**Background**

Restaurants are short of staff to carry dishes from kitchen to table. They need a wheeled indoor delivery robot with four open trays, an upright advertising screen and a cat's head with a touch screen. A specialist maker of service machines will build 200 a year and sell them through catering dealers, who install and repair them on site.

**Goals**

- Carry 10 kg on each tray, 40 kg in all.
- Hold two 220 mm plates side by side on each tray, with food up to 100 mm high.
- Keep all trays 400 to 1,100 mm above the floor, open at both sides and behind.
- Travel at 1 m/s or more, climb 5 degree ramps loaded, and cross 8 mm sills slowly.
- Run 8 hours on a charge at an average of 75 W.
- Show an upright image of at least 200 x 350 mm.

**Constraints**

- At most 600 mm across, 1,450 mm high and 65 kg empty. It must turn on the spot.
- It charges itself at an existing dock: two contacts, one 30 mm above the other, centred 107 mm above the floor, 5 A, with infrared guidance.
- From full speed it stops within 0.9 m of sensing a person or a downward step. The emergency stop follows IEC 60204-1. It holds on a ramp without power.
- Braked, it takes a 50 N push at the top tray from any side, empty or loaded, without tilting.
- IP20; spilt drinks must not reach the electronics.
- The battery is changed with the robot standing.
- Parts and labour: at most €4,500.
- The maker can pay for injection moulds for five pieces at most, none over 350 mm. Two fitters build each robot and have no time to adjust pieces by eye.

## Design

**What the dining room asks of the machine**

1. **Load cases.** At the mass limit the loaded robot weighs 65 + 40 = 105 kg. A 5 degree ramp takes 105 × 9.81 × sin 5° = 90 N, and rolling at 2% another 21 N. The other cases are a sill under one caster, a 50 N push at the top tray and a full-speed stop.

**Trays open on three sides**

2. **The tower stands at the front edge.** A central tower would give access all round, but it is 135 mm deep. Even a 600 mm robot would keep (600 − 135) / 2 = 232 mm on each side, or 206 mm inside two 13 mm rims, too little for a 220 mm plate. With the tower in front, each tray is a 524 mm circle notched round it.

3. **The trays hang from the tower.** Rear posts would stand where hands reach in, and the load doesn't need them. Each tray sits on a U of 20 x 20 x 2 mm steel tube. With 10 kg spread on it, one leg carries 49 N at 152 mm behind its rear screw. That is 7.5 Nm on a drilled section of about 690 mm³, or 11 MPa. Four welded wings support the tray's sides.

4. **Two 30 x 60 mm aluminium uprights carry the trays, the screen and the head.** With about 2 kg for each tray and its frame, four full trays pull them back with 48 × 9.81 × 0.17 = 80 Nm. Steel feet, 4 mm thick, spread this over the top plate and down into two chassis posts. Each tray leg hangs on two M6 screws in jig-tapped holes, so the screws set its height and nobody levels trays.

5. **The screen sets the tower's width.** An 18.5 inch panel shows 230 x 410 mm and is 254 mm wide. The tower is 290 mm wide at the top.

**Grip that grows with the load**

6. **Hub motors drive directly.** Only 59 mm lies between the battery and each wheel carrier, so a geared motor in line with the wheel would not fit. Each wheel needs 111 N × 0.083 m / 2 = 4.6 Nm on the ramp, against 5 Nm rated. A start at 0.5 m/s² needs 6.8 Nm, against a 12 Nm peak. At 180 rpm the 166 mm tyre gives 1.56 m/s; the controller stops at 1.2.

7. **Each drive wheel shares a rocker with the caster ahead of it.** Rigid wheels would lift off when a caster climbs a sill. Sprung wheels need a spring that suits both the empty and the full robot, and let the body lean. On the rocker the pivot lies 100 mm ahead of the tyre and 59 mm behind the trailing caster's contact. The tyre therefore takes 59/159 = 37% of the pivot's load, whatever that is. It follows the floor from 11 mm below the casters' line to 16 mm above it. A light spring also presses the rocker's tail down with about 19 N.

8. **The payload lies between its supports.** It bears 45 mm behind the axle. The pivots are 100 mm ahead, and the rear casters touch at least 137 mm behind, whichever way they swivel. All casters stand as far out as the skirt allows, with about 5 mm to spare.

9. **Sills size the caster arms.** A sill is estimated to put about 600 N on a front caster, still to be tested. The arms are 8 mm steel. Dowels under the pivot blocks set the wheels' toe, so this needs no adjusting either.

**Stopping for people and steps**

10. **A laser scanner hangs in an open slot round the base** and sees 240 degrees. Two range sensors look down through the same slot and see an edge 0.94 m ahead of the front casters. Reaction takes 0.16 s × 1.2 m/s = 0.19 m, and braking at 1.2 m/s² takes 1.2² / 2.4 = 0.60 m.

11. **The stop is of category 1.** The motors brake first; 1.1 s later timers cut the drive and let spring-applied brakes close. Cutting power at once would leave only those brakes, which can pitch the empty robot. Each holds 6 Nm; the ramp asks for 90 × 0.083 / 2 = 3.7 Nm. A sunk button releases them for pushing.

**A day on one charge**

12. **A 25.6 V, 25 Ah pack** holds 640 Wh, or 8.5 hours at 75 W. It lies low, mostly behind the axle, and slides out to the rear once the rear skirt, the charging contacts and one bracket are off. The dock's 5 A refills it in about 5 hours.

**Covers within the mould budget**

13. **Only four pieces are injection moulded:** head, shoulder, shoulder cap and neck collar. The widest is 290 mm. The price aim settles the others: skirts and rear ring are flat ABS bent hot, which needs only simple forms. The tower front and trays are vacuum formed.

**Bought parts**

Hub motors, casters, bushes, battery, motor driver, computers, screens, sensors, bumper strip, speakers, switches and fasteners.

**Making**

- Steel plates, arms, bridges, weights and feet: laser cut, holes finished in jigs where they need it, zinc plated. One pattern of caster arm, one of bridge and one of weight, turned over, serve both sides.
- Top plate: 6 mm aluminium, laser cut, tapped, coated black over the scanner slot.
- Wheel carriers: milled from aluminium, with reamed seats for motor and bushes.
- Uprights: sawn extrusion, alike left and right, tapped in one jig.
- Tray frames: bent tube, drilled in a jig, wings welded on, powder coated.
- Tower front, trays, deck and slot liner: vacuum formed ABS, so their walls lean 1.5 to 3 degrees to leave the tool.
- Moulded ABS: drafted walls; slides core the neck hole in the head and the button hole in the shoulder.
- Sensor bezels, camera bracket and contact block: sintered PA12, without tools.

**Assembly, cables and service**

1. Fit dowels, posts, rear casters and their steel weights to the bottom plate, then the two complete rockers.
2. Slide in the battery; add its last bracket and the charging contacts.
3. Lower the top plate with liner and driver; add feet, scanner, power board and computer.
4. Bolt on uprights, neck and display, then run the cables. They pass through grommets, climb in clamps along the uprights and enter the head through the neck. Motor leads keep slack for the rockers' travel.
5. Close the tower; add deck, tray frames and trays.
6. Fit shoulder, collar, cap, head and face.
7. Fit the front skirt with its bumper strip, plug in the battery and close the rear skirt.

The driver also comes out to the rear. Tower boards and scanner are behind three hatches; motors and casters come out underneath.

**Against the brief**

- Payload 10 kg a tray: the frames carry it at 11 MPa, against a yield of 235 MPa; the tray floors and the whole robot are to be tested under full load.
- Two 220 mm plates: met, they reach √(110² + 60²) + 110 = 235 mm out on a 249 mm floor. Food height: met, 119 mm at the tightest gap.
- Tray heights: met, from 460 mm to a top rim at 1,000 mm. Open sides: met.
- Speed: met, 1.2 m/s.
- Ramp: motor torque 4.6 Nm against 5 Nm rated, on a guessed 2% of rolling; to be measured. Grip to be tested: the tyres carry an estimated 300 N together, so a start on the ramp needs friction of (111 + 53) / 300 = 0.55. Wet tiles may not give it; the tyres then need a grippier tread or more of the weight.
- 8 mm sills: to be tested. From rest, a pair of casters under about (1,030 − 300) / 2 = 365 N needs 286 N to climb one, more than the tyres grip; if a slow run-up fails too, the casters must grow. Sills must be marked as slow zones, because one taken at speed pitches the robot. A forgotten mark must not tip it, so the controller holds 0.3 m/s on any floor that the computer's inertial unit has not yet felt for sills; this is to be tried both empty and loaded.
- 8 hours: met at 75 W, with half an hour in hand on a new pack; the average draw and an aged pack are to be tested. At 80% of its capacity it lasts 6.8 hours, so a larger pack or a charge during the day must be agreed with the buyer.
- Image: met, 230 x 410 mm.
- Size: met, 540 + 2 × 25 = 590 mm across the bumper strip, 25 + 270 + 274 = 569 mm from there to the charging strips and 1,312 mm high. Turning on the spot: met.
- Mass: estimated at 59 + 5 = 64 kg with the two steel weights; to be weighed. This leaves out the cables and the components on the power and sensor boards, which may use up the last 1 kg; any excess must come off pieces other than the weights.
- Dock: contacts met, 30 mm apart and centred at 107 mm; guidance to be tested.
- Stopping: 0.79 m calculated for a step; to be tested. The scanner's delay for a person is still to be worked out. Down a loaded ramp, friction of (126 + 90 − 21) / 300 = 0.65 is needed, so the controller must go slower there. With sensors alone, nothing would stop the robot if they missed someone, so a bumper strip round the front skirt, below the front sensor, trips the stop as well. The robot still runs on about 0.6 m after a touch at full speed, so both the blow and the push are to be measured. The strip's 25 mm can take up a stop from 0.24 m/s at most, so the robot must go slower near people.
- Emergency stop: designed to the standard, but the yellow ground behind the red button isn't in the model yet; to be tested. Holding on the ramp: brake torque met; grip to be tested.
- 50 N push: from behind when empty, calculated at about 52 N on estimated masses; the centre of gravity is to be weighed and the push tested. Without weights the nose is estimated to dip 5 to 6 degrees onto the rockers' stops from about 40 N. Pivots further forward would help, but would take load off the tyres. Instead a 2.5 kg steel weight lies on each rear caster bridge, 0.25 m behind the pivots; the two add 5 × 9.81 × 0.25 / 1.0 = 12 N. Two of 3 kg would add 15 N, but bring the robot to its 65 kg limit. Empty, it is estimated to stand 60 N from the side and 70 N from the front, both to be tested. A spread load of 40 kg adds at least 392 × 0.092 / 1.0 = 36 N in any direction.
- IP20 and spills: foam seals round trays, deck and hatches; to be tested. The base is open below at the wheels, so the driver and plugs in it need IP20 housings of their own.
- Battery change: met.
- Injection moulds: met, four. No adjusting by eye: served by the dowels and jig-drilled holes.
- €4,500: not costed; parts and fitters' hours must be priced before release. Bent and formed covers, sintered small parts and pieces shared between left and right serve it.

design.py (build123d, millimetres) builds the pieces and their assembly, and ends with product, the parts list, where each made piece names the folder of its shop programs. Its other words: bodies: what moves as one, the first standing still; joins: how the copies of a body hold; joints: a tree, each at 0 in the pose drawn; stops: copies that meet at the end of a range; rolls: how it runs on the floor; springs: their two ends; cables: drawn only; order: each copy with the way it comes from, and how far; show: about six seconds of the product at work; along: threaded on before the wire is fixed; carries: the load of its use; yearly: how many are made in a year; spec: the ratings, loads, sizes and flows of such a product; drives: what moves each axis; tools: tool points with their payload. Part 1 of 4:

FILE: design.py
"""Restaurant delivery robot: round chassis on two rockers, screen tower, four trays and a cat's head."""

from functools import cache
from math import asin, atan2, cos, degrees, hypot, radians, sin, sqrt, tan

from build123d import *


SIDES = (1, -1)
UP, DOWN, FRONT, BACK = (0, 0, 1), (0, 0, -1), (0, -1, 0), (0, 1, 0)
ON = (Align.CENTER, Align.CENTER, Align.MIN)
UNDER = (Align.CENTER, Align.CENTER, Align.MAX)
FAR = 1500

# Metric threads and their holes
PITCH = {3: 0.5, 4: 0.7, 5: 0.8, 6: 1, 8: 1.25}
TAP_DRILL = {3: 2.5, 4: 3.3, 5: 4.2, 6: 5, 8: 6.8}
CLEAR = {3: 3.4, 4: 4.5, 5: 5.5, 6: 6.6, 8: 9}
TAPPING_PILOT = 2.3  # for 2.9 mm tapping screws
CLOSE = {6: 6.4, 8: 8.4}  # ISO 273, fine
CSK_D = {3: 6.8, 4: 9}  # ISO 10642
TRAY_CSK = 7.6  # DIN 965 M4, whose small head takes only half of a tray's floor
DOWEL_D, DOWEL_L, DOWEL_PRESS, DOWEL_SLIP = 6, 12, 5.98, 6.02  # ISO 2338, class m6: pressed into the steel, a slip fit in the aluminium
DOWEL_DRILL, DOWEL_DRILLED, DOWEL_REAMED = 5.8, 8, 7.5
DOWEL_SLOT = 8  # the second dowel of a pair stands in a slot, which holds it sideways only
LIMITER_D, LIMITER_GRIP = 10, 0.04  # knurled sleeves that take an M6 screw's force off the ABS
STANDOFF_D = 4.2  # clinch standoff M3
STUD_D, STUD_L = 4, 18  # clinch stud M4
INSERT_D, INSERT_L = 4, 4  # heat-set insert M3
RIVET_NUT = (6, 7, 11)  # M4: body, head, length
PANEL_HOLE = 22.3  # IEC 60947-5-1, 22 mm

# Base
BASE_R, SKIN = 270, 3
SKIRT_Z, SLOT_Z, RING_Z, RING_TOP = 30, 190, 228, 292
BUMPER_T, BUMPER_H, BUMPER_Z, BUMPER_R, BUMPER_HOLE = 25, 25, 70, 8, 5  # round the front skirt, below the front sensor
SEAM_GAP = 0.5  # the halves meet at the sides
HALF_ARC = 180 - degrees(SEAM_GAP / BASE_R)
BLOCK_W, BLOCK_DEEP, BLOCK_T, BLOCK_R, GLUE_GAP = 28, 22, 10, 254, 0.1  # bonded blocks
SKIRT_BLOCKS, FRONT_BLOCKS, REAR_BLOCKS = (-64, -12, 12, 64), (-82, -58, 58, 82), (-82, -25, 25, 82)
SKIRT_BRACKETS, SKIRT_BRACKET, SKIRT_BRACKET_T, SKIRT_BRACKET_R, SKIRT_SCREW_Z = (-66, -20, 20, 66), (22, 28, 28), 3, 249, 64  # the rear skirt comes off from outside
TAB_ARC, TAB_H, TAB_T, TAB_Z, TAB_SCREW = 10, 24, 6, 162, 2.5  # seam tabs
LINER_R, LINER_Z, ISLAND_R, ISLAND_Y, ISLAND_V, LINER_DRAFT = 265.5, 180, 245, -176, 30, 3
LINER_OPEN_R, LINER_LEDGE, LINER_SCREW_R, LINER_SCREWS = 205, 14, 222, (-88, -35, 35, 88)

# Tower
FACE_Y, CHIN_Z, SWEEP, SWEEP_R = -227, 311, 17, 280
TOWER_TOP, TOWER_HALF, TOWER_LEAN, TOWER_DRAFT, TOWER_EDGE = 1000, 145, 5.5, 1.5, 7
SPLIT_Y, TRIM_R = -177, 4
SPINE_Y, SPINE_HALF = -92, 141
HATCH, HATCH_OPENING, HATCH_Z, HATCH_SCREWS = (214, 136), (156, 116), (385, 560, 750), 90  # behind scanner and camera, sensor board and Android board
GASKET, GASKET_HOLE, HATCH_R, OPENING_R = (212, 134), LIMITER_D + 1, 8, 6
FOAM_T, FOAM_SET = 3, 2  # the seals against spills, free and squeezed
BACK_FOOT = (199.5, 280)  # the tower back reaches down behind the deck's rim
VENT, VENT_PITCH, VENTS = (14, 4), 10, 19  # sheltered close under the upper trays
PANEL_TOP = 990  # the black front meets the shoulder's cap in a hairline seam
GATE_RELIEF, GATE_RELIEF_R = 0.4, 120  # the seam eases in its middle, to clear the stub of the cap's gate
PANEL_HALF, PANEL_STRAIGHT = 146, (505, 760)
PANEL_U = [(0, 311), (36, 321), (62, 337), (81, 353), (109, 385), (128, 417), (140, 451)]
PANEL_WAIST = [(143, 865), (139, 925), (138, 958), (141, 978), (144, PANEL_TOP)]
SCREEN_W, SCREEN_H, SCREEN_Z, BEZEL_W, BEZEL_H = 230, 410, 722, 264, 450
DISPLAY_W, DISPLAY_H, DISPLAY_T, DISPLAY_DEEP, VESA = 254, 430, 12, 38, 100  # VESA MIS-D 100
PLUG_HOLE, PLUG_HEAD, PLUG_LIP = 9.5, 13, 1.2  # blanking grommets behind the display's lower screws
INLAY_GAP = 0.3
SONAR_Z, SONAR_PITCH, SONAR_D, SONAR_RIM, SONAR_BODY, SONAR_DEEP = (111, 471, 961), 20, 16, 24, 21, 11
SONAR_FLANGE, SONAR_ROUND, SONAR_WINDOW = 1.2, 1, (56, 30)
REAR_SONAR_ANGLES, REAR_SONAR_Z = (-22, 0, 22), 152  # they watch the way to the dock
CAMERA_Z, CAMERA_WINDOW, CAMERA_OPENING = 373, (84, 25), (102, 48)
CAMERA_EYES = [(-23, 6), (9, 9), (25, 5)]
PROJECTOR_X, PROJECTOR_D, PROJECTOR_SLOTS, PROJECTOR_SLOT_H = -11, 13, ((3, 12), (-3, 8)), 4
CAMERA_SIZE, CAMERA_BACK, CAMERA_SCREWS = (80, 22, 24), 2 * SKIN, 50
CAMERA_PLATE, CAMERA_SHELF_W = (96, 38), 70
BOSS_D, BOSS_X, BOSS_Z, BOSS_PILOT = 16, 137, (540, 720, 900), 3.3
BOSS_L, BOSS_DRILL = DISPLAY_DEEP - SKIN, 16

# Trays
TRAY_R, TRAY_Y, TRAY_H, TRAY_WALL, TRAY_FLOOR, TRAY_RIM, TRAY_DRAFT = 262, -172, 16, 3.5, 3.1, 13, 3
TRAY_Z, TRAY_CORNER = (460, 650, 840, 984), 5.5
DECK_R, DECK_Z = 265, 278
NOTCH_GAP, MAT_T, SEAL_W, SEAL_Z = FOAM_SET, 1.5, 8, 3
FRAME_TUBE, FRAME_WALL, FRAME_R, FRAME_Y = 20, 2, 60, (-155, 190)
FRAME_OPEN = 0.2  # degrees: as bent, each leg stands 1 mm off its upright and slides on; the screws draw it in
TRAY_SCREW_Y, ACCESS_D, HEAD_ACCESS_D = (-25, 120), 13, 12
WING_Y, WING_L, WING_T, WING_TIP = (-60, 85), 90, 5, 6  # outriggers under the trays' sides
TRAY_CENTRE_Y = 45  # where a spread load bears
ARM_WINDOW = (FRAME_TUBE + 3, FRAME_TUBE + 3, 3.5)
DECK_POSTS = [(side * x, y) for side in SIDES for x, y in ((190, -35), (115, 160))]

# Shoulder, neck and head
DRAFT, LIP_DRAFT = 1, 0.25
LIP_RELIEF = 0.8  # the back of the cap's lip leans 3.5 degrees, as the mould's halves shut beside it
SLOPE, CAP_INSET, CAP_CROWN, CAP_L, NOSE_R, NOSE_SEAT_R = 32, 2, 5, 160, 12, 5
NOSE_RUN = (NOSE_R - SKIN) * tan(radians(45 - SLOPE / 2))
CAP_CROWNS = ((-150, 0), (-110, 0.05), (-60, 0.7), (0, 1), (60, 0.7), (110, 0.05), (150, 0))
SHOULDER = [(145, 1000), (144, 1022), (141, 1044), (135, 1059), (125, 1072), (109, 1084), (90, 1092)]
SHOULDER_SCREWS = [(side * 72, y) for side in SIDES for y in (-160, -112)]
SHOULDER_OPENING, WELL_R, WELL_WALL, SHOULDER_COVE = (120, 70), 5, 2, SKIN / 2
COLLAR_X, COLLAR_DEEP, COLLAR_Y, COLLAR_R, COLLAR_RISE, COLLAR_BEAD, COLLAR_SUNK, COLLAR_LEDGE = 60, 50, -167, 37.5, 9, 3, 1.5, 1046.5
NECK_Y, NECK_D = -138, 64
NECK_BORE, NECK_L, NECK_PCD, NECK_SCREWS_Z = 44, 180, 54, (1106, 1170)
NECK_TAP, NECK_DRILL, NECK_PLAY = 13, 16, 0.4
HEAD_Y, HEAD_Z = -200, 1171
FACE = [(0, 1082), (50, 1083), (90, 1086), (112, 1093), (125, 1107), (130, 1126), (132, 1160), (133, 1200), (132.5, 1226), (131, 1238),
        (133, 1247), (134.5, 1262), (134, 1284), (131, 1301), (127, 1308), (118, 1301), (104, 1289), (88, 1281), (60, 1278), (0, 1277)]
EARED = [(0, 1081), (50, 1082), (90, 1085), (113, 1092), (126, 1106), (132, 1126), (134, 1160), (135, 1200), (134.5, 1226), (133, 1238),
         (135, 1247), (136.5, 1262), (136, 1284), (133, 1302), (127, 1311), (116, 1303), (102, 1291), (86, 1283), (60, 1280), (0, 1279)]
EARLESS = EARED[:8] + [(133.5, 1221), (132, 1231), (130.5, 1239), (128.5, 1248), (124, 1258), (119, 1264), (113, 1268), (105, 1272), (95, 1275), (82, 1277), (58, 1279), (0, 1279)]
SKULL = [(0, 1, 1), (12, 0.93, 0.995), (24, 0.76, 0.983), (37, 0.45, 0.957), (50, 0.1, 0.91), (62, 0, 0.825), (72, 0, 0.72), (80, 0, 0.6), (86, 0, 0.48)]  # depth, ear, size
HEAD_WALL, NAPE_Z, NAPE_DRAFT, SPOT_FACE = 3.5, (1094, 1185), 2, 0.5
SKULL_EDGE, HEAD_COVE, WELL_COVE = 8, HEAD_WALL / 2, 1  # the rounds at the back of the head
NAPE_Y, NAPE_PLAY, SPOT_FACE_D = NECK_Y + NECK_D / 2 + HEAD_WALL, 0.2, 14.5  # the nape lies against the back of the neck
EYES_W, EYES_H = 186, 116
EAR_LENS = [(120, 1255), (99, 1263), (119, 1287)]
MIC_X, MIC_Z, MIC_D, WEBCAM_Z, WEBCAM_D = (-45, -15, 15, 45), 1094, 7, 1255, 6
TABLET_SIZE, TABLET_SCREWS, HEAD_WELL_R, HEAD_WELL_FLOOR = (200, 130, 8), (180, 104), 3.8, 3
EAR_BOARD, EAR_AT, EAR_DEEP, EAR_PILOT_L = (18, 36), (111, 1257), 22, 19
STOP_Y, STOP_Z, STOP_PAD_R = -109, 1228, 23  # the emergency stop stands free on the back of the head
RELEASE_AT, RELEASE_HOLE, RELEASE_GROMMET = (-97, 1032), (-71, -137), (8, 12)  # a sunk button lifts the brakes while a hand pushes the robot

# Chassis
FLOOR_Z, FLOOR_T, FLOOR_R, FLOOR_EDGE = 40, 6, 263, 0.5  # the edges that a hand meets under the skirt are broken
TOP_Z, TOP_T, TOP_R = 232, 6, 264
FLOOR_TOP, PLATE_TOP = FLOOR_Z + FLOOR_T, TOP_Z + TOP_T
POST_D, POST_L, POST_TAP, POST_DRILL, TOMMY_D = 16, TOP_Z - FLOOR_TOP, 15, 19, 4
POSTS = [(side * 100, y) for side in SIDES for y in (-86, 72)]
WHEEL_R, TYRE_W, TRACK = 83, 46, 400
WHEEL_WELL, WELL_X, FLANGE_WELL, FLANGE_X = (68, 172), 204, (40, 54), 173  # a motor, drawn off its pilot, drops through these
MOTOR_OFFSET, MOTOR_PCD, MOTOR_PILOT = 45, 36, 20  # 6.5 inch hub motor, four M6
MOTOR_X = TRACK / 2 - MOTOR_OFFSET
CASTER_H, CASTER_R, CASTER_TRAIL, CASTER_HOLES, CASTER_RIM, CASTER_WELL, CASTER_NOTCH = 105, 37.5, 20, (64, 52), 7, 128, 84
FRONT_CASTER, REAR_CASTER = (98, -179), (130, 157)  # as far out as they can swivel inside the skirt
CASTERS = [(side * x, y) for x, y in (FRONT_CASTER, REAR_CASTER) for side in SIDES]
BRIDGE_T, BRIDGE_R, BRIDGE_POST_L = 6, 8, CASTER_H - FLOOR_TOP  # each rear castor hangs under a plate on three posts, beside the battery's way out
BRIDGE_PLAN, BRIDGE_HOLES = [(70, 89), (212, 117), (212, 138), (170, 193), (86, 224), (70, 224)], [(80, 102), (202, 128), (80, 213)]
BRIDGE_POSTS = [(side * x, y) for side in SIDES for x, y in BRIDGE_HOLES]
# A steel weight on each bridge keeps the empty robot's nose up; two of the bridge's screws hold it, and the castor's nuts stay in reach of a socket
WEIGHT_T, WEIGHT_NUT_D = 25, 14
WEIGHT_PLAN = [(70, 90), (218, 118), (218, 132), (176, 186), (128, 222), (104, 222), (70, 192)]
WEIGHT_POSTS = [(side * x, y) for side in SIDES for x, y in BRIDGE_HOLES[:2]]
# Each drive wheel shares a rocker with the castor ahead of it, so its grip grows with the load. The body stands on the two pivots and on
# the fixed rear castors under the trays. A tyre follows the floor 11 mm below the castors' line and 16 mm above it
PIVOT_Y, PIVOT_Z, DROOP, BUMP = -100, 76, 5, 7
PIN_D, PIN_L, PIVOT_PLAY = 12, 55, 0.2  # ISO 2338, class h8: it slides into the blocks and turns in the bushes
PIVOT_BLOCK, PIVOT_SCREWS, PIVOT_TAP, PIVOT_DRILL = (12, 34, 46), 23, 12, 15
BUSH_D, BUSH_L, BUSH_FLANGE, BUSH_PRESS = 14, 12, (20, 1), 0.05  # ISO 3547
CARRIER_T, CARRIER_R, CARRIER_TAIL, CARRIER_EDGE, LEAD_IN = 30, 6, 27, 13, 0.5
CARRIER_X = MOTOR_X - CARRIER_T / 2
CARRIER_L, CARRIER_H = CARRIER_TAIL - PIVOT_Y + CARRIER_EDGE, CASTER_H - PIVOT_Z + CARRIER_EDGE
CARRIER_MIDDLE = (CARRIER_TAIL - CARRIER_L / 2, CASTER_H - CARRIER_H / 2 - WHEEL_R)
ARM_T, ARM_W, ARM_TAIL, ARM_FLARE, ARM_SLOT = 8, 38, 23, 42, (30, 19)
ARM_SCREWS_Y, ARM_DOWELS_Y, ARM_TAP, ARM_DRILL = (-42, -80), (-24, PIVOT_Y), 16, 20
GUIDE_X, GUIDE_Y = 135, 50  # two more posts guide the springs and carry the stops
GUIDES = [(side * GUIDE_X, GUIDE_Y) for side in SIDES]
SPRING_Z = CASTER_H + ARM_T
SPRING_D, SPRING_WIRE, SPRING_COILS, SPRING_FITTED, SPRING_FREE = 36, 2.5, 14, TOP_Z - SPRING_Z, 144  # 19 N as fitted, toward the tyre
STOP_D, STOP_BORE, STOP_RING_T, STOP_RING_GRIP = 28, 17, 3, 0.4
STOP_SLEEVE_L, BUMP_SLEEVE_L = 42, 95.6
SHEET = 2
BATTERY, BATTERY_Y, BATTERY_PLAY = (132, 220, 120), 96, 0.5  # it slides out to the rear
BATTERY_SOCKET, BATTERY_PLUG, SOCKET_DEEP, POLE_PITCH, PLUG_GRIP = (47, 100), (24, 14, 26), 9, 7, 0.04
PAD, PAD_SET = (56, 90, 10), 7
BRACKET_W, BRACKET_FOOT, BRACKET_LIP, BRACKET_HOLES, BRACKET_Y = 60, 44, 20, (34, 26), 28
DRIVER, DRIVER_HOLES = (150, 97, 31), (140, 76)
SHELF, SHELF_HOLES, SHELF_HANG = (176, 158, 5), (160, 144), 55  # shelf and driver come out the way the battery does
SHELF_TOP = TOP_Z - SHELF_HANG
CONTACT_Z, CONTACT_PITCH, CONTACT_Y, CONTACT_PAD, CONTACT_WALL = 107, 30, 272, (108, 54, 26), 4
STRIP, STRIP_STUDS, STRIP_SUNK = (90, 14, 3), 70, 1
LUG_T, LUG_L = 0.8, 17
DOCK_RECEIVER, DOCK_EYES, DOCK_EYE_D = (32, 11, 6), 16, 5  # between the strips, it steers the robot onto the dock's infrared beams
SWITCH_ANGLE, SWITCH_Z = 42, 150

# Frame and electronics bay
PROFILE, PROFILE_WALL, PROFILE_PAD, UPRIGHT_X = 30, 3, 9, 95  # 30 x 60 hollow extrusion, thick where it is tapped
UPRIGHT_Y = SPINE_Y - SKIN - PROFILE
UPRIGHT_FRONT, UPRIGHT_SIDE = UPRIGHT_Y - PROFILE, UPRIGHT_X + PROFILE / 2
BOLT_PITCH, PORT_X, PORT_D = 36, -9, 11
BOLTS_Y = (UPRIGHT_Y - BOLT_PITCH / 2, UPRIGHT_Y + BOLT_PITCH / 2)
PORTS = [(PORT_X, y - UPRIGHT_Y) for y in BOLTS_Y]
NECK_PLATE_T, NECK_PLATE_Y, END_TAP = 6, (-174, -97), 16
UPRIGHT_L = TOWER_TOP - NECK_PLATE_T - PLATE_TOP
FRAME_X, FRAME_Z = UPRIGHT_SIDE + FRAME_TUBE / 2, [z - FRAME_TUBE / 2 for z in TRAY_Z]
FOOT_T, FOOT_W, FOOT_END, FOOT_LOW, FOOT_HIGH, FOOT_BOLTS_Z = 4, 48, 65, DECK_Z - PLATE_TOP - 1, 110, (262, 326)
FOOT_SCREWS_Y, BACK_SCREW_Z = (-140, -55), 920
HATCH_SCREWS_Z = [z + side * HATCH_SCREWS / 2 for z in HATCH_Z for side in SIDES]
CLAMP, CLAMP_WALL, CLAMP_Z = (56, 8, 20), 1.3, (460, 655, 870)
MOUNT_Y = FACE_Y + SKIN + DISPLAY_DEEP
MOUNT_SPAN, MOUNT_L, MOUNT_W, MOUNT_WEB, MOUNT_BOLTS = 444, 506, 216, (292, 404), 482
MOUNT_BOLTS_Z = (SCREEN_Z - MOUNT_BOLTS / 2, SCREEN_Z + MOUNT_BOLTS / 2)
FLANK_HOLES_Z, FACE_HOLES_Z = [*FOOT_BOLTS_Z, *FRAME_Z], [*MOUNT_BOLTS_Z, BACK_SCREW_Z, *HATCH_SCREWS_Z]
DISPLAY_SOCKET_Z = 630
ANDROID, ANDROID_Z, MOUNT_STANDOFF = (146, 102), HATCH_Z[2], 10
FLOOR_EYE, FLOOR_TILT, FLOOR_SENSOR, FLOOR_SCREWS = (95, -205, 224), 14, (30, 14, 10), 20  # through the scanner's slot they see the floor from 0.4 to 0.9 m ahead, and at 0.9 m over 0.9 m of width
FLOOR_OPENING, FLOOR_OPENING_Y, FLOOR_FOOT_Y = (38, 22), -200, -180
SCANNER_Y, SCANNER, SCANNER_HEAD, SCANNER_HOLES, SCANNER_FEET = -210, (56, 56, 42), (52, 196), (40, 30), 90
SCANNER_TOP = PLATE_TOP + SCANNER[2] + 2
GROMMETS, GROMMET_HOLE, GROMMET_BORE = [(42, 84), (-42, 84), (0, -128)], 36, 30
BOARD_T, BOARD_STANDOFF, BOARD_INSET = 1.6, 12, 5
POWER_BOARD, POWER_AT, POWER_PROP = (196, 110), (0, -28), (-8, 22)  # a fifth standoff bears the push on the fuses
POWER_REAR = {"left brake": 78, "battery": 56, "drive": 33, "socket": 11, "computer": -12, "strips": -36, "driver": -54, "switch": -68, "right brake": -80}
POWER_FRONT = {"stop": 56, "sensors": 31, "scanner": 6, "release": -9, "display": -24, "bumper": -38, "android": -52}
SENSOR_BOARD, SENSOR_Z, SENSOR_ROW = (110, 70), HATCH_Z[1], 27
SENSOR_PLUGS = {
    "power": (-32, -SENSOR_ROW), "driver": (-12, -SENSOR_ROW), "low sonar": (10, -SENSOR_ROW), "computer": (32, -SENSOR_ROW), "rear bus": (-44, 9), "floor bus": (44, 9),
    "middle sonar": (-32, SENSOR_ROW), "top sonar": (-10, SENSOR_ROW), "left ear": (12, SENSOR_ROW), "right ear": (32, SENSOR_ROW),
}
COMPUTER, COMPUTER_Y, COMPUTER_HOLES = (130, 96, 34), 178, (144, 70)
SPEAKER, SPEAKER_R, SPEAKER_ANGLE, SPEAKER_HOLES = (70, 24, 34), 238, 53, 82
GRILLE_D, GRILLE_PITCH, GRILLE_Z = 4, 8, 256
ANTENNA_X, ANTENNA_Z = 40, 930


def at(point, way=UP, across=None):
    """A place whose z axis points along way."""
    return Location(Plane(point, x_dir=across, z_dir=way))


def upright(x, y, z):
    """A place that faces the front: its x is to the right, its y is up."""
    return at((x, y, z), FRONT, (1, 0, 0))


def radial(angle, r, z, rear=False):
    """A place on the base that faces outward, at an angle from the front or the rear."""
    return Rot(0, 0, angle + 180 * rear) * upright(0, -r, z)


def ring_spot(angle, r, rear=False):
    return tuple(radial(angle, r, 0, rear).position)[:2]


def corners(w, h, centre=(0, 0)):
    return [(centre[0] + a * w / 2, centre[1] + b * h / 2) for a in SIDES for b in SIDES]


def pair(pitch):
    return [(side * pitch / 2, 0) for side in SIDES]


def bolt_circle(pcd):
    return corners(pcd / sqrt(2), pcd / sqrt(2))


def moved(place, spots):
    return [tuple((place * Pos(*spot)).position)[:2] for spot in spots]


def both_sides(half):
    """A closed outline from its right half, which starts and ends on the middle."""
    return [*half, *((-x, y) for x, y in half[-2:0:-1])]


def inset(points, by):
    """A closed anticlockwise outline, moved inward."""
    out = []
    for a, b, c in zip([points[-1], *points], points, [*points[1:], points[0]]):
        u, v = (Vector(b) - Vector(a)).normalized(), (Vector(c) - Vector(b)).normalized()
        step = (u + v) * (by / (1 + u.dot(v)))
        out.append((b[0] - step.Y, b[1] + step.X))
    return out


def drill(spots, d, depth=FAR, place=Location()):
    """Holes in the part being built, reaching depth to both sides of the place."""
    with Locations(*[place * Pos(*spot) for spot in spots]):
        Cylinder(d / 2, 2 * depth, mode=Mode.SUBTRACT)


def blind(spots, d, depth, place=Location()):
    """Blind holes below the place, ending in the drill's point."""
    with Locations(*[place * Pos(*spot) for spot in spots]):
        Cylinder(d / 2, depth, align=UNDER, mode=Mode.SUBTRACT)
        with Locations((0, 0, -depth)):
            Cone(0, d / 2, d / 2 / tan(radians(59)), align=UNDER, mode=Mode.SUBTRACT)


def tap(spots, size, depth, drilled, place=Location()):
    blind(spots, TAP_DRILL[size], drilled, place)
    drill(spots, size, depth, place)


def dowel_seats(spots, place):
    blind(spots, DOWEL_DRILL, DOWEL_DRILLED, place)
    drill(spots, DOWEL_SLIP, DOWEL_REAMED, place)


def countersink(spots, d, mouth, depth, place=Location()):
    """Holes below the place, opened to mouth at 90 degrees."""
    with Locations(*[place * Pos(*spot) for spot in spots]):
        Cylinder(d / 2, depth, align=UNDER, mode=Mode.SUBTRACT)
        Cone(d / 2, mouth / 2, (mouth - d) / 2, align=UNDER, mode=Mode.SUBTRACT)


def folded(line, t):
    """The section of a strip of thickness t along a middle line, bent with an inner radius t."""
    ways = [(Vector(b) - Vector(a)).normalized() for a, b in zip(line, line[1:])]
    left, right, radii = [], [], []
    for point, u, v in zip(line, [ways[0], *ways], [*ways, ways[-1]]):
        step = (u + v) * (t / 2 / (1 + u.dot(v)))
        left.append(Vector(point) + Vector(-step.Y, step.X))
        right.append(Vector(point) - Vector(-step.Y, step.X))
        if abs(turn := u.cross(v).Z) > 1e-6:
            radii += [(left[-1], t if turn > 0 else 2 * t), (right[-1], 2 * t if turn > 0 else t)]
    with BuildSketch() as section:
        Polygon(*right, *left[::-1], align=None)
        for corner, radius in radii:
            fillet(section.vertices().sort_by_distance(corner)[0], radius)
    return section.sketch


def hat(span, height, length, t):
    """A hat section standing on its feet; span and height are inside sizes."""
    leg, top = (span + t) / 2, height + t / 2
    return folded([(-length / 2, t / 2), (-leg, t / 2), (-leg, top), (leg, top), (leg, t / 2), (length / 2, t / 2)], t)


def twin(d):
    """Two round lobes at the pitch of an ultrasonic pair."""
    with BuildSketch() as lobes:
        with Locations(*pair(SONAR_PITCH)):
            Circle(d / 2)
        Rectangle(SONAR_PITCH, d * 0.6)
    return lobes.sketch


# Places on the front of the tower
SWEEP_KNEE = CHIN_Z + (BASE_R + FACE_Y) / tan(radians(SWEEP))
SWEEP_END = SWEEP_KNEE + SWEEP_R * tan(radians(SWEEP / 2))
CHIN = upright(0, -BASE_R, CHIN_Z) * Rot(-SWEEP, 0, 0)
CAMERA = CHIN * Pos(0, (CAMERA_Z - CHIN_Z) / cos(radians(SWEEP)))
CAMERA_SEAT = CAMERA * at((0, -CAMERA_SIZE[1] / 2, -CAMERA_BACK - CAMERA_SIZE[2] / 2), FRONT, (1, 0, 0))
SONAR_TILT = degrees(asin((SWEEP_END - SONAR_Z[1]) / SWEEP_R))
SONARS = [
    upright(0, -BASE_R, SONAR_Z[0]),
    upright(0, FACE_Y - SWEEP_R, SWEEP_END) * Rot(-SONAR_TILT, 0, 0) * Pos(0, 0, -sqrt(SWEEP_R**2 - (SONAR_RIM / 2) ** 2)),
    upright(0, FACE_Y, SONAR_Z[2]),
]
SHOULDER_SLOPE = Pos(0, FACE_Y + SKIN, TOWER_TOP + SKIN) * Rot(SLOPE, 0, 0)
SHOULDER_BACK = at((0, SPINE_Y, TOWER_TOP), (0, 1, tan(radians(DRAFT))), (-1, 0, 0))
RELEASE = SHOULDER_BACK * Pos(-RELEASE_AT[0], RELEASE_AT[1] - TOWER_TOP)
STOP = at((0, STOP_Y, STOP_Z), BACK)
TABLET_SPOTS = corners(*TABLET_SCREWS, (0, HEAD_Z))

# Places in the base
REAR_SONARS = [radial(a, BASE_R, REAR_SONAR_Z, True) for a in REAR_SONAR_ANGLES]
PIVOTS = [(side * CARRIER_X + way * (CARRIER_T / 2 + BUSH_FLANGE[1] + PIVOT_PLAY + PIVOT_BLOCK[0] / 2), PIVOT_Y) for side in SIDES for way in (side, -side)]
PIVOT_SPOTS = [(x, y + side * PIVOT_SCREWS / 2) for x, y in PIVOTS for side in SIDES]
BATTERY_BACK = Pos(0, BATTERY_Y + BATTERY[1] / 2, FLOOR_TOP)
BATTERY_OUTLET = at((BATTERY_SOCKET[0], BATTERY[1] / 2 + 1, BATTERY_SOCKET[1]), BACK, (-1, 0, 0))
BATTERY_BRACKETS = [
    Pos(0, BATTERY_Y - BATTERY[1] / 2 - PAD_SET, FLOOR_TOP) * Rot(0, 0, 180),
    *(Pos(side * (BATTERY[0] / 2 + BATTERY_PLAY), BRACKET_Y, FLOOR_TOP) * Rot(0, 0, -side * 90) for side in SIDES),
    BATTERY_BACK,
]
BRACKET_FEET = moved(Pos(0, BRACKET_HOLES[1]), pair(BRACKET_HOLES[0]))
BRACKET_SPOTS = [spot for place in BATTERY_BRACKETS[:3] for spot in moved(place, BRACKET_FEET)]
SKIRT_SPOTS = [ring_spot(a, BLOCK_R) for a in SKIRT_BLOCKS]
SKIRT_BRACKET_SPOTS = [ring_spot(a, SKIRT_BRACKET_R, True) for a in SKIRT_BRACKETS]
SKIRT_SCREWS = [radial(a, BASE_R, SKIRT_SCREW_Z, True) for a in SKIRT_BRACKETS]
RING_SPOTS = [*(ring_spot(a, BLOCK_R) for a in FRONT_BLOCKS), *(ring_spot(a, BLOCK_R, True) for a in REAR_BLOCKS)]
LINER_SPOTS = [ring_spot(a, LINER_SCREW_R, True) for a in LINER_SCREWS]
CONTACT_SPOTS = moved(BATTERY_BACK, BRACKET_FEET)
FLOOR_TAPS = BRACKET_SPOTS + CONTACT_SPOTS + SKIRT_BRACKET_SPOTS  # M5, open to the underside
SEAM_SCREWS = [radial(-side * (90 - TAB_SCREW), BASE_R, TAB_Z, True) for side in SIDES]
SPEAKERS = [Rot(0, 0, side * SPEAKER_ANGLE) * Pos(0, SPEAKER_R, PLATE_TOP) for side in SIDES]
SPEAKER_SPOTS = [spot for place in SPEAKERS for spot in moved(place, pair(SPEAKER_HOLES))]
SCANNER_SPOTS = moved(Pos(0, SCANNER_Y), pair(SCANNER_FEET))
FLOOR_EYES = [upright(side * FLOOR_EYE[0], *FLOOR_EYE[1:]) * Rot(FLOOR_TILT, 0, 0) for side in SIDES]
FLOOR_SPOTS = [spot for side in SIDES for spot in moved(Pos(side * FLOOR_EYE[0], FLOOR_FOOT_Y), pair(FLOOR_SCREWS))]
FOOT_SPOTS = [(side * GUIDE_X, y) for side in SIDES for y in FOOT_SCREWS_Y]
END_SPOTS = [(side * (UPRIGHT_X + PORT_X), y) for side in SIDES for y in BOLTS_Y]
TRAY_SPOTS = [(side * FRAME_X, y) for side in SIDES for y in TRAY_SCREW_Y]
BOSS_SPOTS = [(side * BOSS_X, z) for side in SIDES for z in BOSS_Z]
HATCH_SPOTS = corners(2 * UPRIGHT_X, HATCH_SCREWS)
VESA_SPOTS = corners(VESA, VESA)  # the upper pair lies behind the top hatch, the lower behind two grommets: the display comes out forward, with the covers on
PLUG_SPOTS = moved(Pos(0, SCREEN_Z - VESA / 2), pair(VESA))


def board_holes(size, centre=(0, 0)):
    return corners(size[0] - 2 * BOARD_INSET, size[1] - 2 * BOARD_INSET, centre)


POWER_HOLES = [*board_holes(POWER_BOARD), POWER_PROP]
POWER_SPOTS = moved(Pos(*POWER_AT), POWER_HOLES)
MOUNT_SPOTS = board_holes(ANDROID, (0, ANDROID_Z - SCREEN_Z)) + board_holes(SENSOR_BOARD, (0, SENSOR_Z - SCREEN_Z))


# ---------------------------------------------------------------- Base covers


def arc_wall(r, t, z0, z1, arc, middle):
    """A piece of a cylinder's wall, over arc degrees about the direction middle."""
    with BuildPart() as wall:
        with BuildSketch(Plane.XZ.rotated((0, 0, middle - arc / 2))):
            with Locations((r - t / 2, (z0 + z1) / 2)):
                Rectangle(t, z1 - z0)
        revolve(axis=Axis.Z, revolution_arc=arc)
    return wall.part


def make_front_skirt():
    with BuildPart() as skirt:
        add(arc_wall(BASE_R, SKIN, SKIRT_Z, SLOT_Z, HALF_ARC, -90))
        drill([(0, 0)], BUMPER_HOLE, 2 * SKIN, radial(0, BASE_R, BUMPER_Z))  # for the bumper strip's lead
        with BuildSketch(Plane(SONARS[0])):
            add(twin(SONAR_BODY + 0.6))
        extrude(amount=-2 * SKIN, mode=Mode.SUBTRACT)
    return skirt.part


def make_bumper_strip():
    with BuildPart() as strip:
        add(arc_wall(BASE_R + BUMPER_T, BUMPER_T, BUMPER_Z - BUMPER_H / 2, BUMPER_Z + BUMPER_H / 2, HALF_ARC, -90))
        fillet(strip.edges().filter_by(GeomType.CIRCLE).filter_by(lambda e: e.radius > BASE_R + 1), BUMPER_R)
    return strip.part


def make_rear_skirt():
    window = 2 * degrees(asin((CONTACT_PAD[0] / 2 + 1) / (BASE_R - SKIN)))
    with BuildPart() as skirt:
        add(arc_wall(BASE_R, SKIN, SKIRT_Z, SLOT_Z, HALF_ARC, 90))
        add(arc_wall(BASE_R + 1, SKIN + 2, CONTACT_Z - CONTACT_PAD[1] / 2 - 1, CONTACT_Z + CONTACT_PAD[1] / 2 + 1, window, 90), mode=Mode.SUBTRACT)
        for side in SIDES:
            drill([(0, 0)], PANEL_HOLE, 10, radial(side * SWITCH_ANGLE, BASE_R, SWITCH_Z, True))
        with BuildSketch(*[Plane(place) for place in REAR_SONARS]):
            add(twin(SONAR_BODY + 0.6))
        extrude(amount=-2 * SKIN, mode=Mode.SUBTRACT)
        for place in SKIRT_SCREWS:
            drill([(0, 0)], CLEAR[4], 2 * SKIN, place)
        for place in SEAM_SCREWS:
            countersink([(0, 0)], CLEAR[3], CSK_D[3], 2 * SKIN, place)
    return skirt.part


def make_rear_ring():
    step = degrees(GRILLE_PITCH / BASE_R)
    with BuildPart() as ring:
        add(arc_wall(BASE_R, SKIN, RING_Z, RING_TOP, HALF_ARC, 90))
        with Locations(*[radial(side * SPEAKER_ANGLE + i * step, BASE_R, GRILLE_Z + k * GRILLE_PITCH, True) for side in SIDES for i in range(-3, 4) for k in (-1, 0, 1)]):
            Cylinder(GRILLE_D / 2, 4 * SKIN, mode=Mode.SUBTRACT)
    return ring.part


def make_seam_tab():
    with BuildPart() as tab:
        add(arc_wall(BASE_R - SKIN, TAB_T, -TAB_H / 2, TAB_H / 2, TAB_ARC, 0))
        drill([(0, 0)], INSERT_D, 20, radial(90 + TAB_SCREW, BASE_R, 0))
    return tab.part


def make_shell_block():
    with BuildPart() as block:
        with BuildSketch():
            with Locations((0, BLOCK_R)):
                Circle(BASE_R - SKIN - GLUE_GAP)
            with Locations((0, BLOCK_R - BASE_R + SKIN + BLOCK_DEEP)):
                Rectangle(BLOCK_W, 2 * BLOCK_DEEP, align=(Align.CENTER, Align.MAX), mode=Mode.INTERSECT)
        extrude(amount=BLOCK_T)
        fillet(block.edges().filter_by(Axis.Z).group_by(Axis.Y)[-1], 5)
        countersink([(0, 0)], CLEAR[4], CSK_D[4], BLOCK_T, Pos(0, 0, BLOCK_T))
    return block.part


def make_skirt_bracket():
    w, deep, h = SKIRT_BRACKET
    t = SKIRT_BRACKET_T
    face = sqrt((BASE_R - SKIN) ** 2 - (w / 2) ** 2) - SKIRT_BRACKET_R
    with BuildPart() as bracket:
        with BuildSketch(Plane.YZ):
            add(folded([(face - deep, t / 2), (face - t / 2, t / 2), (face - t / 2, h)], t))
        extrude(amount=w / 2, both=True)
        fillet(bracket.edges().filter_by(Axis.Z).group_by(Axis.Y)[0], 4)
        drill([(0, 0)], CLEAR[5])
        drill([(0, SKIRT_SCREW_Z - FLOOR_TOP)], 4, place=upright(0, 0, 0))
    return bracket.part


def island(r, inward, corner):
    """The plan of the slot's inner wall: round behind, a vee in front that leaves the scanner 240 degrees."""
    nose = ISLAND_Y + inward / cos(radians(ISLAND_V))
    rise = FAR * tan(radians(ISLAND_V))
    with BuildSketch() as plan:
        with Locations(Rot(0, 0, -90)):
            Circle(r)
        Polygon((0, nose), (FAR, nose + rise), (-FAR, nose + rise), align=None, mode=Mode.INTERSECT)
        fillet(plan.vertices(), corner)
    return plan.sketch


def liner_body(wall, foot):
    """The slot liner's shape down to foot, less a wall."""
    lean = tan(radians(LINER_DRAFT))
    with BuildPart() as body:
        with Locations((0, 0, foot)):
            Cone(LINER_R - wall + (LINER_Z - foot) * lean, LINER_R - wall - (SLOT_Z - wall - LINER_Z) * lean, SLOT_Z - wall - foot, align=ON)
        fillet(body.edges().sort_by(Axis.Z)[-1], 5 - wall)
        with BuildSketch(Plane.XY.offset(SLOT_Z - wall)):
            add(island(ISLAND_R - wall, wall - wall * lean, 25 - wall))
        extrude(amount=TOP_Z - SLOT_Z, taper=LINER_DRAFT)
        levels = body.faces().filter_by(Plane.XY).sort_by(Axis.Z)
        fillet(levels[1].inner_wires()[0].edges(), 2 + wall)
        fillet(body.faces().sort_by(Axis.Z)[-1].edges(), 6 - wall)
    return body.part


def liner_opening():
    return island(LINER_OPEN_R, LINER_LEDGE, 12)


def make_slot_liner():
    with BuildPart() as liner:
        add(liner_body(0, LINER_Z))
        add(liner_body(SKIN, LINER_Z - 1), mode=Mode.SUBTRACT)
        with BuildSketch(Plane.XY.offset(TOP_Z)):
            add(liner_opening())
        extrude(amount=-2 * SKIN, mode=Mode.SUBTRACT)
        drill(LINER_SPOTS, CLEAR[4])
    return liner.part


# ---------------------------------------------------------------- Tower covers


def tower_half(z, y=FACE_Y):
    """Half the tower's width."""
    return TOWER_HALF + (TOWER_TOP - z) * tan(radians(TOWER_LEAN)) + (y - FACE_Y) * tan(radians(TOWER_DRAFT))


def behind_face(depth):
    """All that lies more than depth behind the black face, which is upright above and sweeps forward below."""
    low = 150
    knee = (FACE_Y + depth, SWEEP_KNEE - depth * tan(radians(SWEEP / 2)))
    with BuildPart() as room:
        with BuildSketch(Plane.YZ) as side:
            Polygon((knee[0] - (knee[1] - low) * tan(radians(SWEEP)), low), (100, low), (100, 1100), (knee[0], 1100), knee, align=None)
            fillet(side.vertices().sort_by_distance(knee)[0], SWEEP_R + depth)
        extrude(amount=BASE_R + 10, both=True)
    return room.part


@cache
def tower_core():
    """The base's cylinder between the face and two leaning flanks, less the radius of its edges."""
    with BuildPart() as core:
        with BuildSketch(Plane.YZ):
            Polygon((-BASE_R - 10, RING_Z - 5), (40, RING_Z - 21), (40, TOWER_TOP + 21), (-BASE_R - 10, TOWER_TOP + 5), align=None)
        extrude(amount=BASE_R, both=True)
        for side in SIDES:
            outward = (side, -tan(radians(TOWER_DRAFT)), tan(radians(TOWER_LEAN)))
            split(bisect_by=Plane((side * TOWER_HALF, FACE_Y, TOWER_TOP), z_dir=outward).offset(-TOWER_EDGE), keep=Keep.BOTTOM)
        Cylinder(BASE_R - TOWER_EDGE, 2 * FAR, mode=Mode.INTERSECT)
        add(behind_face(SKIN + TOWER_EDGE), mode=Mode.INTERSECT)
    return core.part


def tower_body(wall):
    with BuildPart() as body:
        add(tower_core())
        offset(amount=TOWER_EDGE - wall, kind=Kind.ARC)
    return body.part


def tower_trim():
    """The tower front as seen from the side."""
    with BuildSketch() as side:
        Polygon((-FAR, RING_Z), (-SEAM_GAP / 2, RING_Z), (-SEAM_GAP / 2, RING_TOP), (SPLIT_Y, RING_TOP), (SPLIT_Y, TOWER_TOP - INLAY_GAP), (-FAR, TOWER_TOP - INLAY_GAP), align=None)
        fillet(side.vertices().sort_by_distance((SPLIT_Y, RING_TOP))[0], TRIM_R)
    return side.sketch


def tower_windows():
    """Openings for the display, the ultrasonic pairs and the camera, all under the black panel."""
    with BuildSketch() as windows:
        with Locations((0, SCREEN_Z)):
            RectangleRounded(DISPLAY_W + 4, DISPLAY_H + 4, TRIM_R + 1)
        with Locations(*[(0, z) for z in SONAR_Z[1:]]):
            RectangleRounded(*SONAR_WINDOW, TRIM_R + 1)
        with Locations((0, (CAMERA * Pos(0, 0, -1.5 * SKIN)).position.Z)):
            RectangleRounded(*CAMERA_OPENING, TRIM_R + 1)
    return windows.sketch


def make_tower_front():
    with BuildPart() as front:
        add(tower_body(0))
        add(arc_wall(BASE_R, BASE_R / 2, RING_Z - 1, RING_TOP + TRIM_R + 1, 180, -90))
        add(tower_body(SKIN), mode=Mode.SUBTRACT)
        with Locations((0, 0, RING_Z - 2)):
            Cylinder(BASE_R - SKIN, RING_TOP - RING_Z + TRIM_R + 4, align=ON, mode=Mode.SUBTRACT)
        with BuildSketch(Plane.YZ):
            add(tower_trim())
        extrude(amount=BASE_R + 10, both=True, mode=Mode.INTERSECT)
        with BuildSketch(Plane.XZ):
            add(tower_windows())
        extrude(amount=BASE_R, mode=Mode.SUBTRACT)
    return front.part


def make_front_panel():
    low, high = PANEL_STRAIGHT
    up_slope = lambda x, z: (x, (z - CHIN_Z) / cos(radians(SWEEP)))
    with BuildPart() as panel:
        add(behind_face(0))
        add(behind_face(SKIN), mode=Mode.SUBTRACT)
        with Locations((0, 0, PANEL_TOP - INLAY_GAP)):
            Box(FAR, FAR, FAR, align=ON, mode=Mode.SUBTRACT)
        with BuildSketch(Plane(CHIN)):  # the U
            Rectangle(FAR, 2 * FAR)
            with BuildLine():
                curve = [up_slope(*p) for p in (*PANEL_U, (PANEL_HALF, low))]
                Spline(*curve, tangents=[(1, 0), (0, 1)])
                Polyline(curve[-1], (PANEL_HALF, FAR), (0, FAR))
                mirror(about=Plane.YZ)
            make_face(mode=Mode.SUBTRACT)
        extrude(amount=300, both=True, mode=Mode.SUBTRACT)
        with BuildSketch(Plane.XZ):  # the waist under the shoulder
            with BuildLine():
                Spline((PANEL_HALF, high), *PANEL_WAIST, tangents=[(0, 1), (0.2, 1)])
                Polyline(PANEL_WAIST[-1], (BASE_R, PANEL_TOP), (BASE_R, high), (PANEL_HALF, high))
            make_face()
            mirror(about=Plane.YZ)
            with Locations((0, SCREEN_Z)):
                RectangleRounded(BEZEL_W + 2 * INLAY_GAP, BEZEL_H + 2 * INLAY_GAP, 2 + INLAY_GAP)
            with Locations((0, PANEL_TOP - INLAY_GAP - GATE_RELIEF + GATE_RELIEF_R)):
                Circle(GATE_RELIEF_R)
        extrude(amount=BASE_R, mode=Mode.SUBTRACT)
        with BuildSketch(Plane(CAMERA)):
            RectangleRounded(*(v + 2 * INLAY_GAP for v in CAMERA_WINDOW), 2 + INLAY_GAP)
        with BuildSketch(*[Plane(place) for place in SONARS[1:]]):
            add(twin(SONAR_BODY + 0.6))
        extrude(amount=2 * SKIN, both=True, mode=Mode.SUBTRACT)
    return panel.part


def make_screen_bezel():
    with BuildPart() as bezel:
        with BuildSketch():
            RectangleRounded(BEZEL_W, BEZEL_H, 2)
            Rectangle(SCREEN_W + 2 * INLAY_GAP, SCREEN_H + 2 * INLAY_GAP, mode=Mode.SUBTRACT)
        extrude(amount=-SKIN)
    return bezel.part


def make_camera_window():
    with BuildPart() as window:
        with BuildSketch():
            RectangleRounded(*CAMERA_WINDOW, 2)
            for y, length in PROJECTOR_SLOTS:
                with Locations((PROJECTOR_X, y)):
                    SlotOverall(length, PROJECTOR_SLOT_H, mode=Mode.SUBTRACT)
        extrude(amount=-SKIN)
        for x, d in CAMERA_EYES:
            drill([(x, 0)], d)
    return window.part


def make_sonar_bezel():
    with BuildPart() as bezel:
        with BuildSketch():
            add(twin(SONAR_RIM))
        extrude(amount=SONAR_FLANGE)
        fillet(bezel.edges().group_by(Axis.Z)[-1], SONAR_ROUND)
        with BuildSketch():
            add(twin(SONAR_BODY))
        extrude(amount=-SONAR_DEEP)
        drill(pair(SONAR_PITCH), SONAR_D + 0.4)
    return bezel.part


def make_shell_boss():
    with BuildPart() as boss:
        Cylinder(BOSS_D / 2, BOSS_L, align=ON)
        blind([(0, 0)], BOSS_PILOT, BOSS_DRILL, at((0, 0, 0), DOWN))
    return boss.part


def back_outline():
    """The tower back as seen from behind: it covers the rear edge of the tower front."""
    widest = sqrt(BASE_R**2 - SPLIT_Y**2)
    knee = TOWER_TOP - (widest - tower_half(TOWER_TOP, SPLIT_Y)) / tan(radians(TOWER_LEAN))
    return [BACK_FOOT, (BACK_FOOT[0], RING_TOP + TRIM_R), (widest, RING_TOP + TRIM_R), (widest, knee), (tower_half(TOWER_TOP, SPLIT_Y), TOWER_TOP)]


def arm_windows():
    """Openings for the legs of the tray frames."""
    with BuildSketch() as windows:
        with Locations(*[(side * FRAME_X, z) for side in SIDES for z in FRAME_Z]):
            RectangleRounded(*ARM_WINDOW)
    return windows.sketch


def make_tower_back():
    edge = back_outline()
    with BuildPart() as back:
        with BuildSketch():
            half = [(BASE_R, SPLIT_Y + SKIN / 2), (SPINE_HALF - SKIN / 2, SPLIT_Y + SKIN / 2), (SPINE_HALF - SKIN / 2, SPINE_Y - SKIN / 2)]
            add(folded([*half, *((-x, y) for x, y in half[::-1])], SKIN))
        extrude(amount=TOWER_TOP)
        with BuildSketch(Plane.XZ):
            Polygon(*edge, *((-x, z) for x, z in edge[::-1]), align=None)
        extrude(amount=BASE_R, mode=Mode.INTERSECT)
        with BuildSketch(Plane.XZ):
            add(arm_windows())
            with Locations(*[(0, z) for z in HATCH_Z]):
                RectangleRounded(*HATCH_OPENING, OPENING_R)
            with Locations(*[(0, z) for z in FRAME_Z[1:]]):
                with GridLocations(VENT_PITCH, 0, VENTS, 1):
                    SlotOverall(*VENT, rotation=90)
        extrude(amount=-SPINE_Y + 2 * SKIN, mode=Mode.SUBTRACT)
        drill([(side * UPRIGHT_X, z) for side in SIDES for z in (BACK_SCREW_Z, *HATCH_SCREWS_Z)], LIMITER_D, place=upright(0, 0, 0))
        drill(PLUG_SPOTS, PLUG_HOLE, place=upright(0, 0, 0))
        drill([(y, z) for y in BOLTS_Y for z in FRAME_Z], ACCESS_D, place=Location(Plane.YZ))
    return back.part


def make_service_hatch():
    with BuildPart() as hatch:
        with BuildSketch():
            RectangleRounded(*HATCH, HATCH_R)
        extrude(amount=SKIN)
        drill(HATCH_SPOTS, CLEAR[6])
    return hatch.part


def make_hatch_gasket():
    with BuildPart() as gasket:
        with BuildSketch():
            RectangleRounded(*GASKET, HATCH_R)
            RectangleRounded(*HATCH_OPENING, OPENING_R, mode=Mode.SUBTRACT)
        extrude(amount=-FOAM_T)
        drill(HATCH_SPOTS, GASKET_HOLE)
    return gasket.part


# ---------------------------------------------------------------- Trays


def tray_plan(r, inward, corner=None):
    """A circle with a straight front edge, notched round the tower's spine."""
    front, notch_x, notch_y = TRAY_Y + inward, SPINE_HALF + NOTCH_GAP + inward, SPINE_Y + NOTCH_GAP + inward
    with BuildSketch() as plan:
        with Locations(Rot(0, 0, -90)):
            Circle(r - inward)
        with Locations((0, front)):
            Rectangle(FAR, FAR, align=(Align.CENTER, Align.MAX), mode=Mode.SUBTRACT)
        with Locations((0, notch_y)):
            Rectangle(2 * notch_x, FAR, align=(Align.CENTER, Align.MAX), mode=Mode.SUBTRACT)
        fillet(plan.vertices().filter_by(lambda v: abs(v.Y - notch_y) < 0.01), 8 + inward)
        fillet(plan.vertices().filter_by(lambda v: abs(v.Y - front) < 0.01), corner or (TRAY_CORNER if inward < TRAY_RIM / 2 else TRAY_RIM + 4) - inward)
    return plan.sketch

def tray_body(r, wall, foot=0):
    """A tray's shape down to foot, less a wall."""
    floor, top = 0 if wall else TRAY_FLOOR, TRAY_H - wall
    with BuildPart() as body:
        with BuildSketch(Plane.XY.offset(foot)):
            add(tray_plan(r, wall))
        extrude(amount=top - foot)
        with BuildSketch(Plane.XY.offset(floor)):
            add(tray_plan(r, TRAY_RIM - wall))
        extrude(amount=TRAY_H, mode=Mode.SUBTRACT)
        draft(body.faces().filter_by(lambda face: abs(face.normal_at().Z) < 0.01), Plane.XY.offset(TRAY_H / 2), TRAY_DRAFT)
        fillet(body.faces().filter_by(Plane.XY).sort_by(Axis.Z)[-1].edges(), TRAY_WALL + 1 - wall)
        fillet(body.faces().filter_by(Plane.XY).sort_by(Axis.Z)[1].edges(), 1 + wall if wall else 2)
    return body.part


def pan(r, spots):
    with BuildPart() as shell:
        add(tray_body(r, 0))
        add(tray_body(r, TRAY_WALL, -2), mode=Mode.SUBTRACT)
        countersink(spots, CLEAR[4], TRAY_CSK, TRAY_FLOOR, Pos(0, 0, TRAY_FLOOR))
    return shell.part


def make_tray():
    return pan(TRAY_R, TRAY_SPOTS)


def make_deck():
    return pan(DECK_R, DECK_POSTS)


def rim_seal(r, half_width):
    """Foam tape round a rim, doubled in the corners."""
    with BuildPart() as seal:
        with BuildSketch(Plane.XY.offset(SEAL_Z)):
            add(tray_plan(r, -FOAM_T, FOAM_T + 1))
            add(tray_plan(r, TRAY_WALL), mode=Mode.SUBTRACT)
            if half_width:
                with Locations((0, TRAY_Y)):
                    Rectangle(2 * half_width, -2 * TRAY_Y, mode=Mode.INTERSECT)
        extrude(amount=SEAL_W)
        add(tray_body(r, 0), mode=Mode.SUBTRACT)
    return seal.part


def make_deck_seal():
    return rim_seal(DECK_R, None)


def make_tray_seal():
    return rim_seal(TRAY_R, SPINE_HALF + NOTCH_GAP + TRAY_CORNER)


def make_tray_mat():
    with BuildPart() as mat:
        with BuildSketch():
            add(tray_plan(TRAY_R, TRAY_RIM + 3))
        extrude(amount=MAT_T)
    return mat.part


# ---------------------------------------------------------------- Shoulder


def drafted(r, length, place, angle=DRAFT):
    """A pin of radius r on a place, which grows along it by the draft."""
    return place * Solid.make_cone(r, r + length * tan(radians(angle)), length)


def shoulder_outline(half, foot):
    with BuildSketch() as outline:
        with BuildLine():
            Spline(*half)
            Line(half[-1], (0, half[-1][1]))
            Polyline(half[0], *foot)
            mirror(about=Plane.YZ)
        make_face()
    return outline.sketch


def shoulder_body(wall):
    half = [(x - wall * (1 + (z - TOWER_TOP) ** 2 / 6000), z) for x, z in SHOULDER]
    with BuildPart() as body:
        with BuildSketch(Plane.XZ.offset(-SPINE_Y - 1)):
            add(shoulder_outline(half, [(0, TOWER_TOP)]))
        extrude(amount=SPINE_Y + 1 - FACE_Y - SKIN - wall)
        split(bisect_by=Plane(SHOULDER_SLOPE).offset(-wall), keep=Keep.BOTTOM)
        split(bisect_by=Plane(SHOULDER_BACK).offset(-wall), keep=Keep.BOTTOM)
    return body.part


def shoulder_outside():
    with BuildPart() as body:
        add(shoulder_body(0))
        fillet(body.edges().filter_by(Axis.X).sort_by_distance(SHOULDER_SLOPE.position)[0], NOSE_SEAT_R)
        with BuildSketch(Plane.XY.offset(TOWER_TOP + SKIN)):  # the opening under the collar
            with Locations((0, NECK_Y + 1.5)):
                RectangleRounded(*SHOULDER_OPENING, 10)
        extrude(amount=100, taper=-DRAFT, mode=Mode.SUBTRACT)
        for x, y in SHOULDER_SCREWS:  # screw wells under the cap
            add(drafted(WELL_R, 100, Pos(x, y, TOWER_TOP + SKIN)), mode=Mode.SUBTRACT)
        drill(SHOULDER_SCREWS, CLEAR[4])
    return body.part


def shoulder_room():
    with BuildPart() as room:
        add(shoulder_body(SKIN))
        fillet(room.edges() - room.faces().sort_by(Axis.Z)[0].edges(), SHOULDER_COVE)
        for x, y in SHOULDER_SCREWS:
            add(drafted(WELL_R + WELL_WALL, 100, Pos(x, y, TOWER_TOP - 1)), mode=Mode.SUBTRACT)
        fillet([edge for wire in room.faces().filter_by(Plane(SHOULDER_SLOPE))[0].inner_wires() for edge in wire.edges()], SHOULDER_COVE)
    return room.part


def make_shoulder_shell():
    with BuildPart() as shell:
        add(shoulder_outside())
        add(shoulder_room(), mode=Mode.SUBTRACT)
        drill([(0, 0)], PANEL_HOLE, 2 * SKIN, at(RELEASE.position, BACK))
    return shell.part


def on_slope(along, above):
    return tuple((SHOULDER_SLOPE * Pos(0, along, above)).position)[1:]


def crown_line(crown, above):
    """The cap's section from its upper edge down to the nose, in the line being built."""
    rise = above + CAP_CROWN * crown
    Spline(on_slope(CAP_L, above), on_slope(110, rise), on_slope(50, rise), on_slope(NOSE_RUN, above), tangents=[Vector(on_slope(0, 0)) - on_slope(1, 0)] * 2)


def collar_body(inward, foot=TOWER_TOP, angle=-DRAFT):
    """An oval and a circle round the neck, which narrow upward."""
    grow = 100 * tan(radians(angle))
    with BuildPart() as body:
        for z, more in ((foot, -inward), (foot + 100, grow - inward)):
            with BuildSketch(Plane((0, COLLAR_Y, z))):
                Ellipse(COLLAR_X + more, COLLAR_DEEP + more)
        loft(ruled=True)
        add(drafted(COLLAR_R - inward, 100, Pos(0, NECK_Y, foot) * Rot(0, 0, -90), angle))
    return body.part


def cap_outside():
    nose, toe = (FACE_Y, TOWER_TOP + SKIN - NOSE_RUN), (FACE_Y - LIP_DRAFT, PANEL_TOP)
    half = [(x - CAP_INSET, (z - TOWER_TOP - SKIN) / sin(radians(SLOPE)) - CAP_INSET) for x, z in SHOULDER[:-1]]
    with BuildPart() as body:
        for x, crown in CAP_CROWNS:
            with BuildSketch(Plane.YZ.offset(x)):
                with BuildLine():
                    Polyline(nose, toe, (SPINE_Y, PANEL_TOP), on_slope(CAP_L, SKIN))
                    crown_line(crown, SKIN)
                    RadiusArc(nose, on_slope(NOSE_RUN, SKIN), NOSE_R)
                make_face()
        loft()
        with BuildSketch(Plane(SHOULDER_SLOPE)):
            add(shoulder_outline(half, [(half[0][0] + 1, -25), (0, -25)]))
        extrude(amount=30, both=True, mode=Mode.INTERSECT)
    return body.part


def cap_room():
    """What lies under the cap: the shoulder's slope and the hollow of the crown."""
    with BuildPart() as room:
        for x, crown in CAP_CROWNS:
            with BuildSketch(Plane.YZ.offset(x)):
                with BuildLine():
                    Polyline(on_slope(NOSE_RUN, -0.5), on_slope(8, -8), on_slope(CAP_L, -8), on_slope(CAP_L, -0.5))
                    crown_line(crown, -0.5)
                make_face()
        loft()
        with BuildSketch(Plane.YZ) as side:
            far = on_slope(CAP_L + 60, 0)
            Polygon((FACE_Y + SKIN - LIP_RELIEF, PANEL_TOP), (far[0], PANEL_TOP), far, on_slope(0, 0), align=None)
            fillet(side.vertices().sort_by_distance(on_slope(0, 0))[0], NOSE_SEAT_R)
        extrude(amount=BASE_R, both=True)
    return room.part


def cap_window():
    return collar_body(-INLAY_GAP)


def make_shoulder_cap():
    with BuildPart() as cap:
        add(cap_outside())
        add(cap_room(), mode=Mode.SUBTRACT)
        add(cap_window(), mode=Mode.SUBTRACT)
    return cap.part


def collar_outside():
    top = Plane(SHOULDER_SLOPE).offset(COLLAR_RISE)
    with BuildPart() as body:
        add(collar_body(0))
        split(bisect_by=top, keep=Keep.BOTTOM)
        with BuildPart(mode=Mode.SUBTRACT):  # the recess behind the ridge
            add(collar_body(COLLAR_BEAD + 1, COLLAR_LEDGE, DRAFT))
            split(bisect_by=Plane.XZ.offset(-COLLAR_Y), keep=Keep.BOTTOM)
        with BuildPart(mode=Mode.SUBTRACT):  # the sunk half moon in front of it
            add(collar_body(COLLAR_BEAD, angle=DRAFT))
            split(bisect_by=Plane.XZ.offset(-COLLAR_Y + COLLAR_BEAD))
            split(bisect_by=top.offset(-COLLAR_SUNK))
        add(drafted(NECK_D / 2 + NECK_PLAY, 100, Pos(0, NECK_Y, COLLAR_LEDGE - 4 * SKIN) * Rot(0, 0, 90)), mode=Mode.SUBTRACT)
    return body.part


def collar_room():
    with BuildPart() as room:
        add(collar_body(COLLAR_BEAD))
        split(bisect_by=Plane(SHOULDER_SLOPE).offset(COLLAR_RISE - COLLAR_SUNK - SKIN), keep=Keep.BOTTOM)
        with BuildSketch(Plane.YZ):
            Polygon(on_slope(-40, 0), (SPINE_Y + 40, on_slope(-40, 0)[1]), on_slope(CAP_L, 0), align=None)
        extrude(amount=BASE_R, both=True)
        split(bisect_by=Plane.XY.offset(COLLAR_LEDGE - SKIN), keep=Keep.BOTTOM)
    return room.part


def make_neck_collar():
    with BuildPart() as collar:
        add(collar_outside())
        add(collar_room(), mode=Mode.SUBTRACT)
    return collar.part


# ---------------------------------------------------------------- Head


def head_outline(points):
    """A smooth closed curve through the points of a head outline."""
    rim = both_sides(EARED)
    steps = [hypot(b[0] - a[0], b[1] - a[1]) for a, b in zip(rim, [*rim[1:], rim[0]])]
    return Face(Wire([Edge.make_spline([Vector(p) for p in points], periodic=True, parameters=[sum(steps[:k]) for k in range(len(steps) + 1)])]))
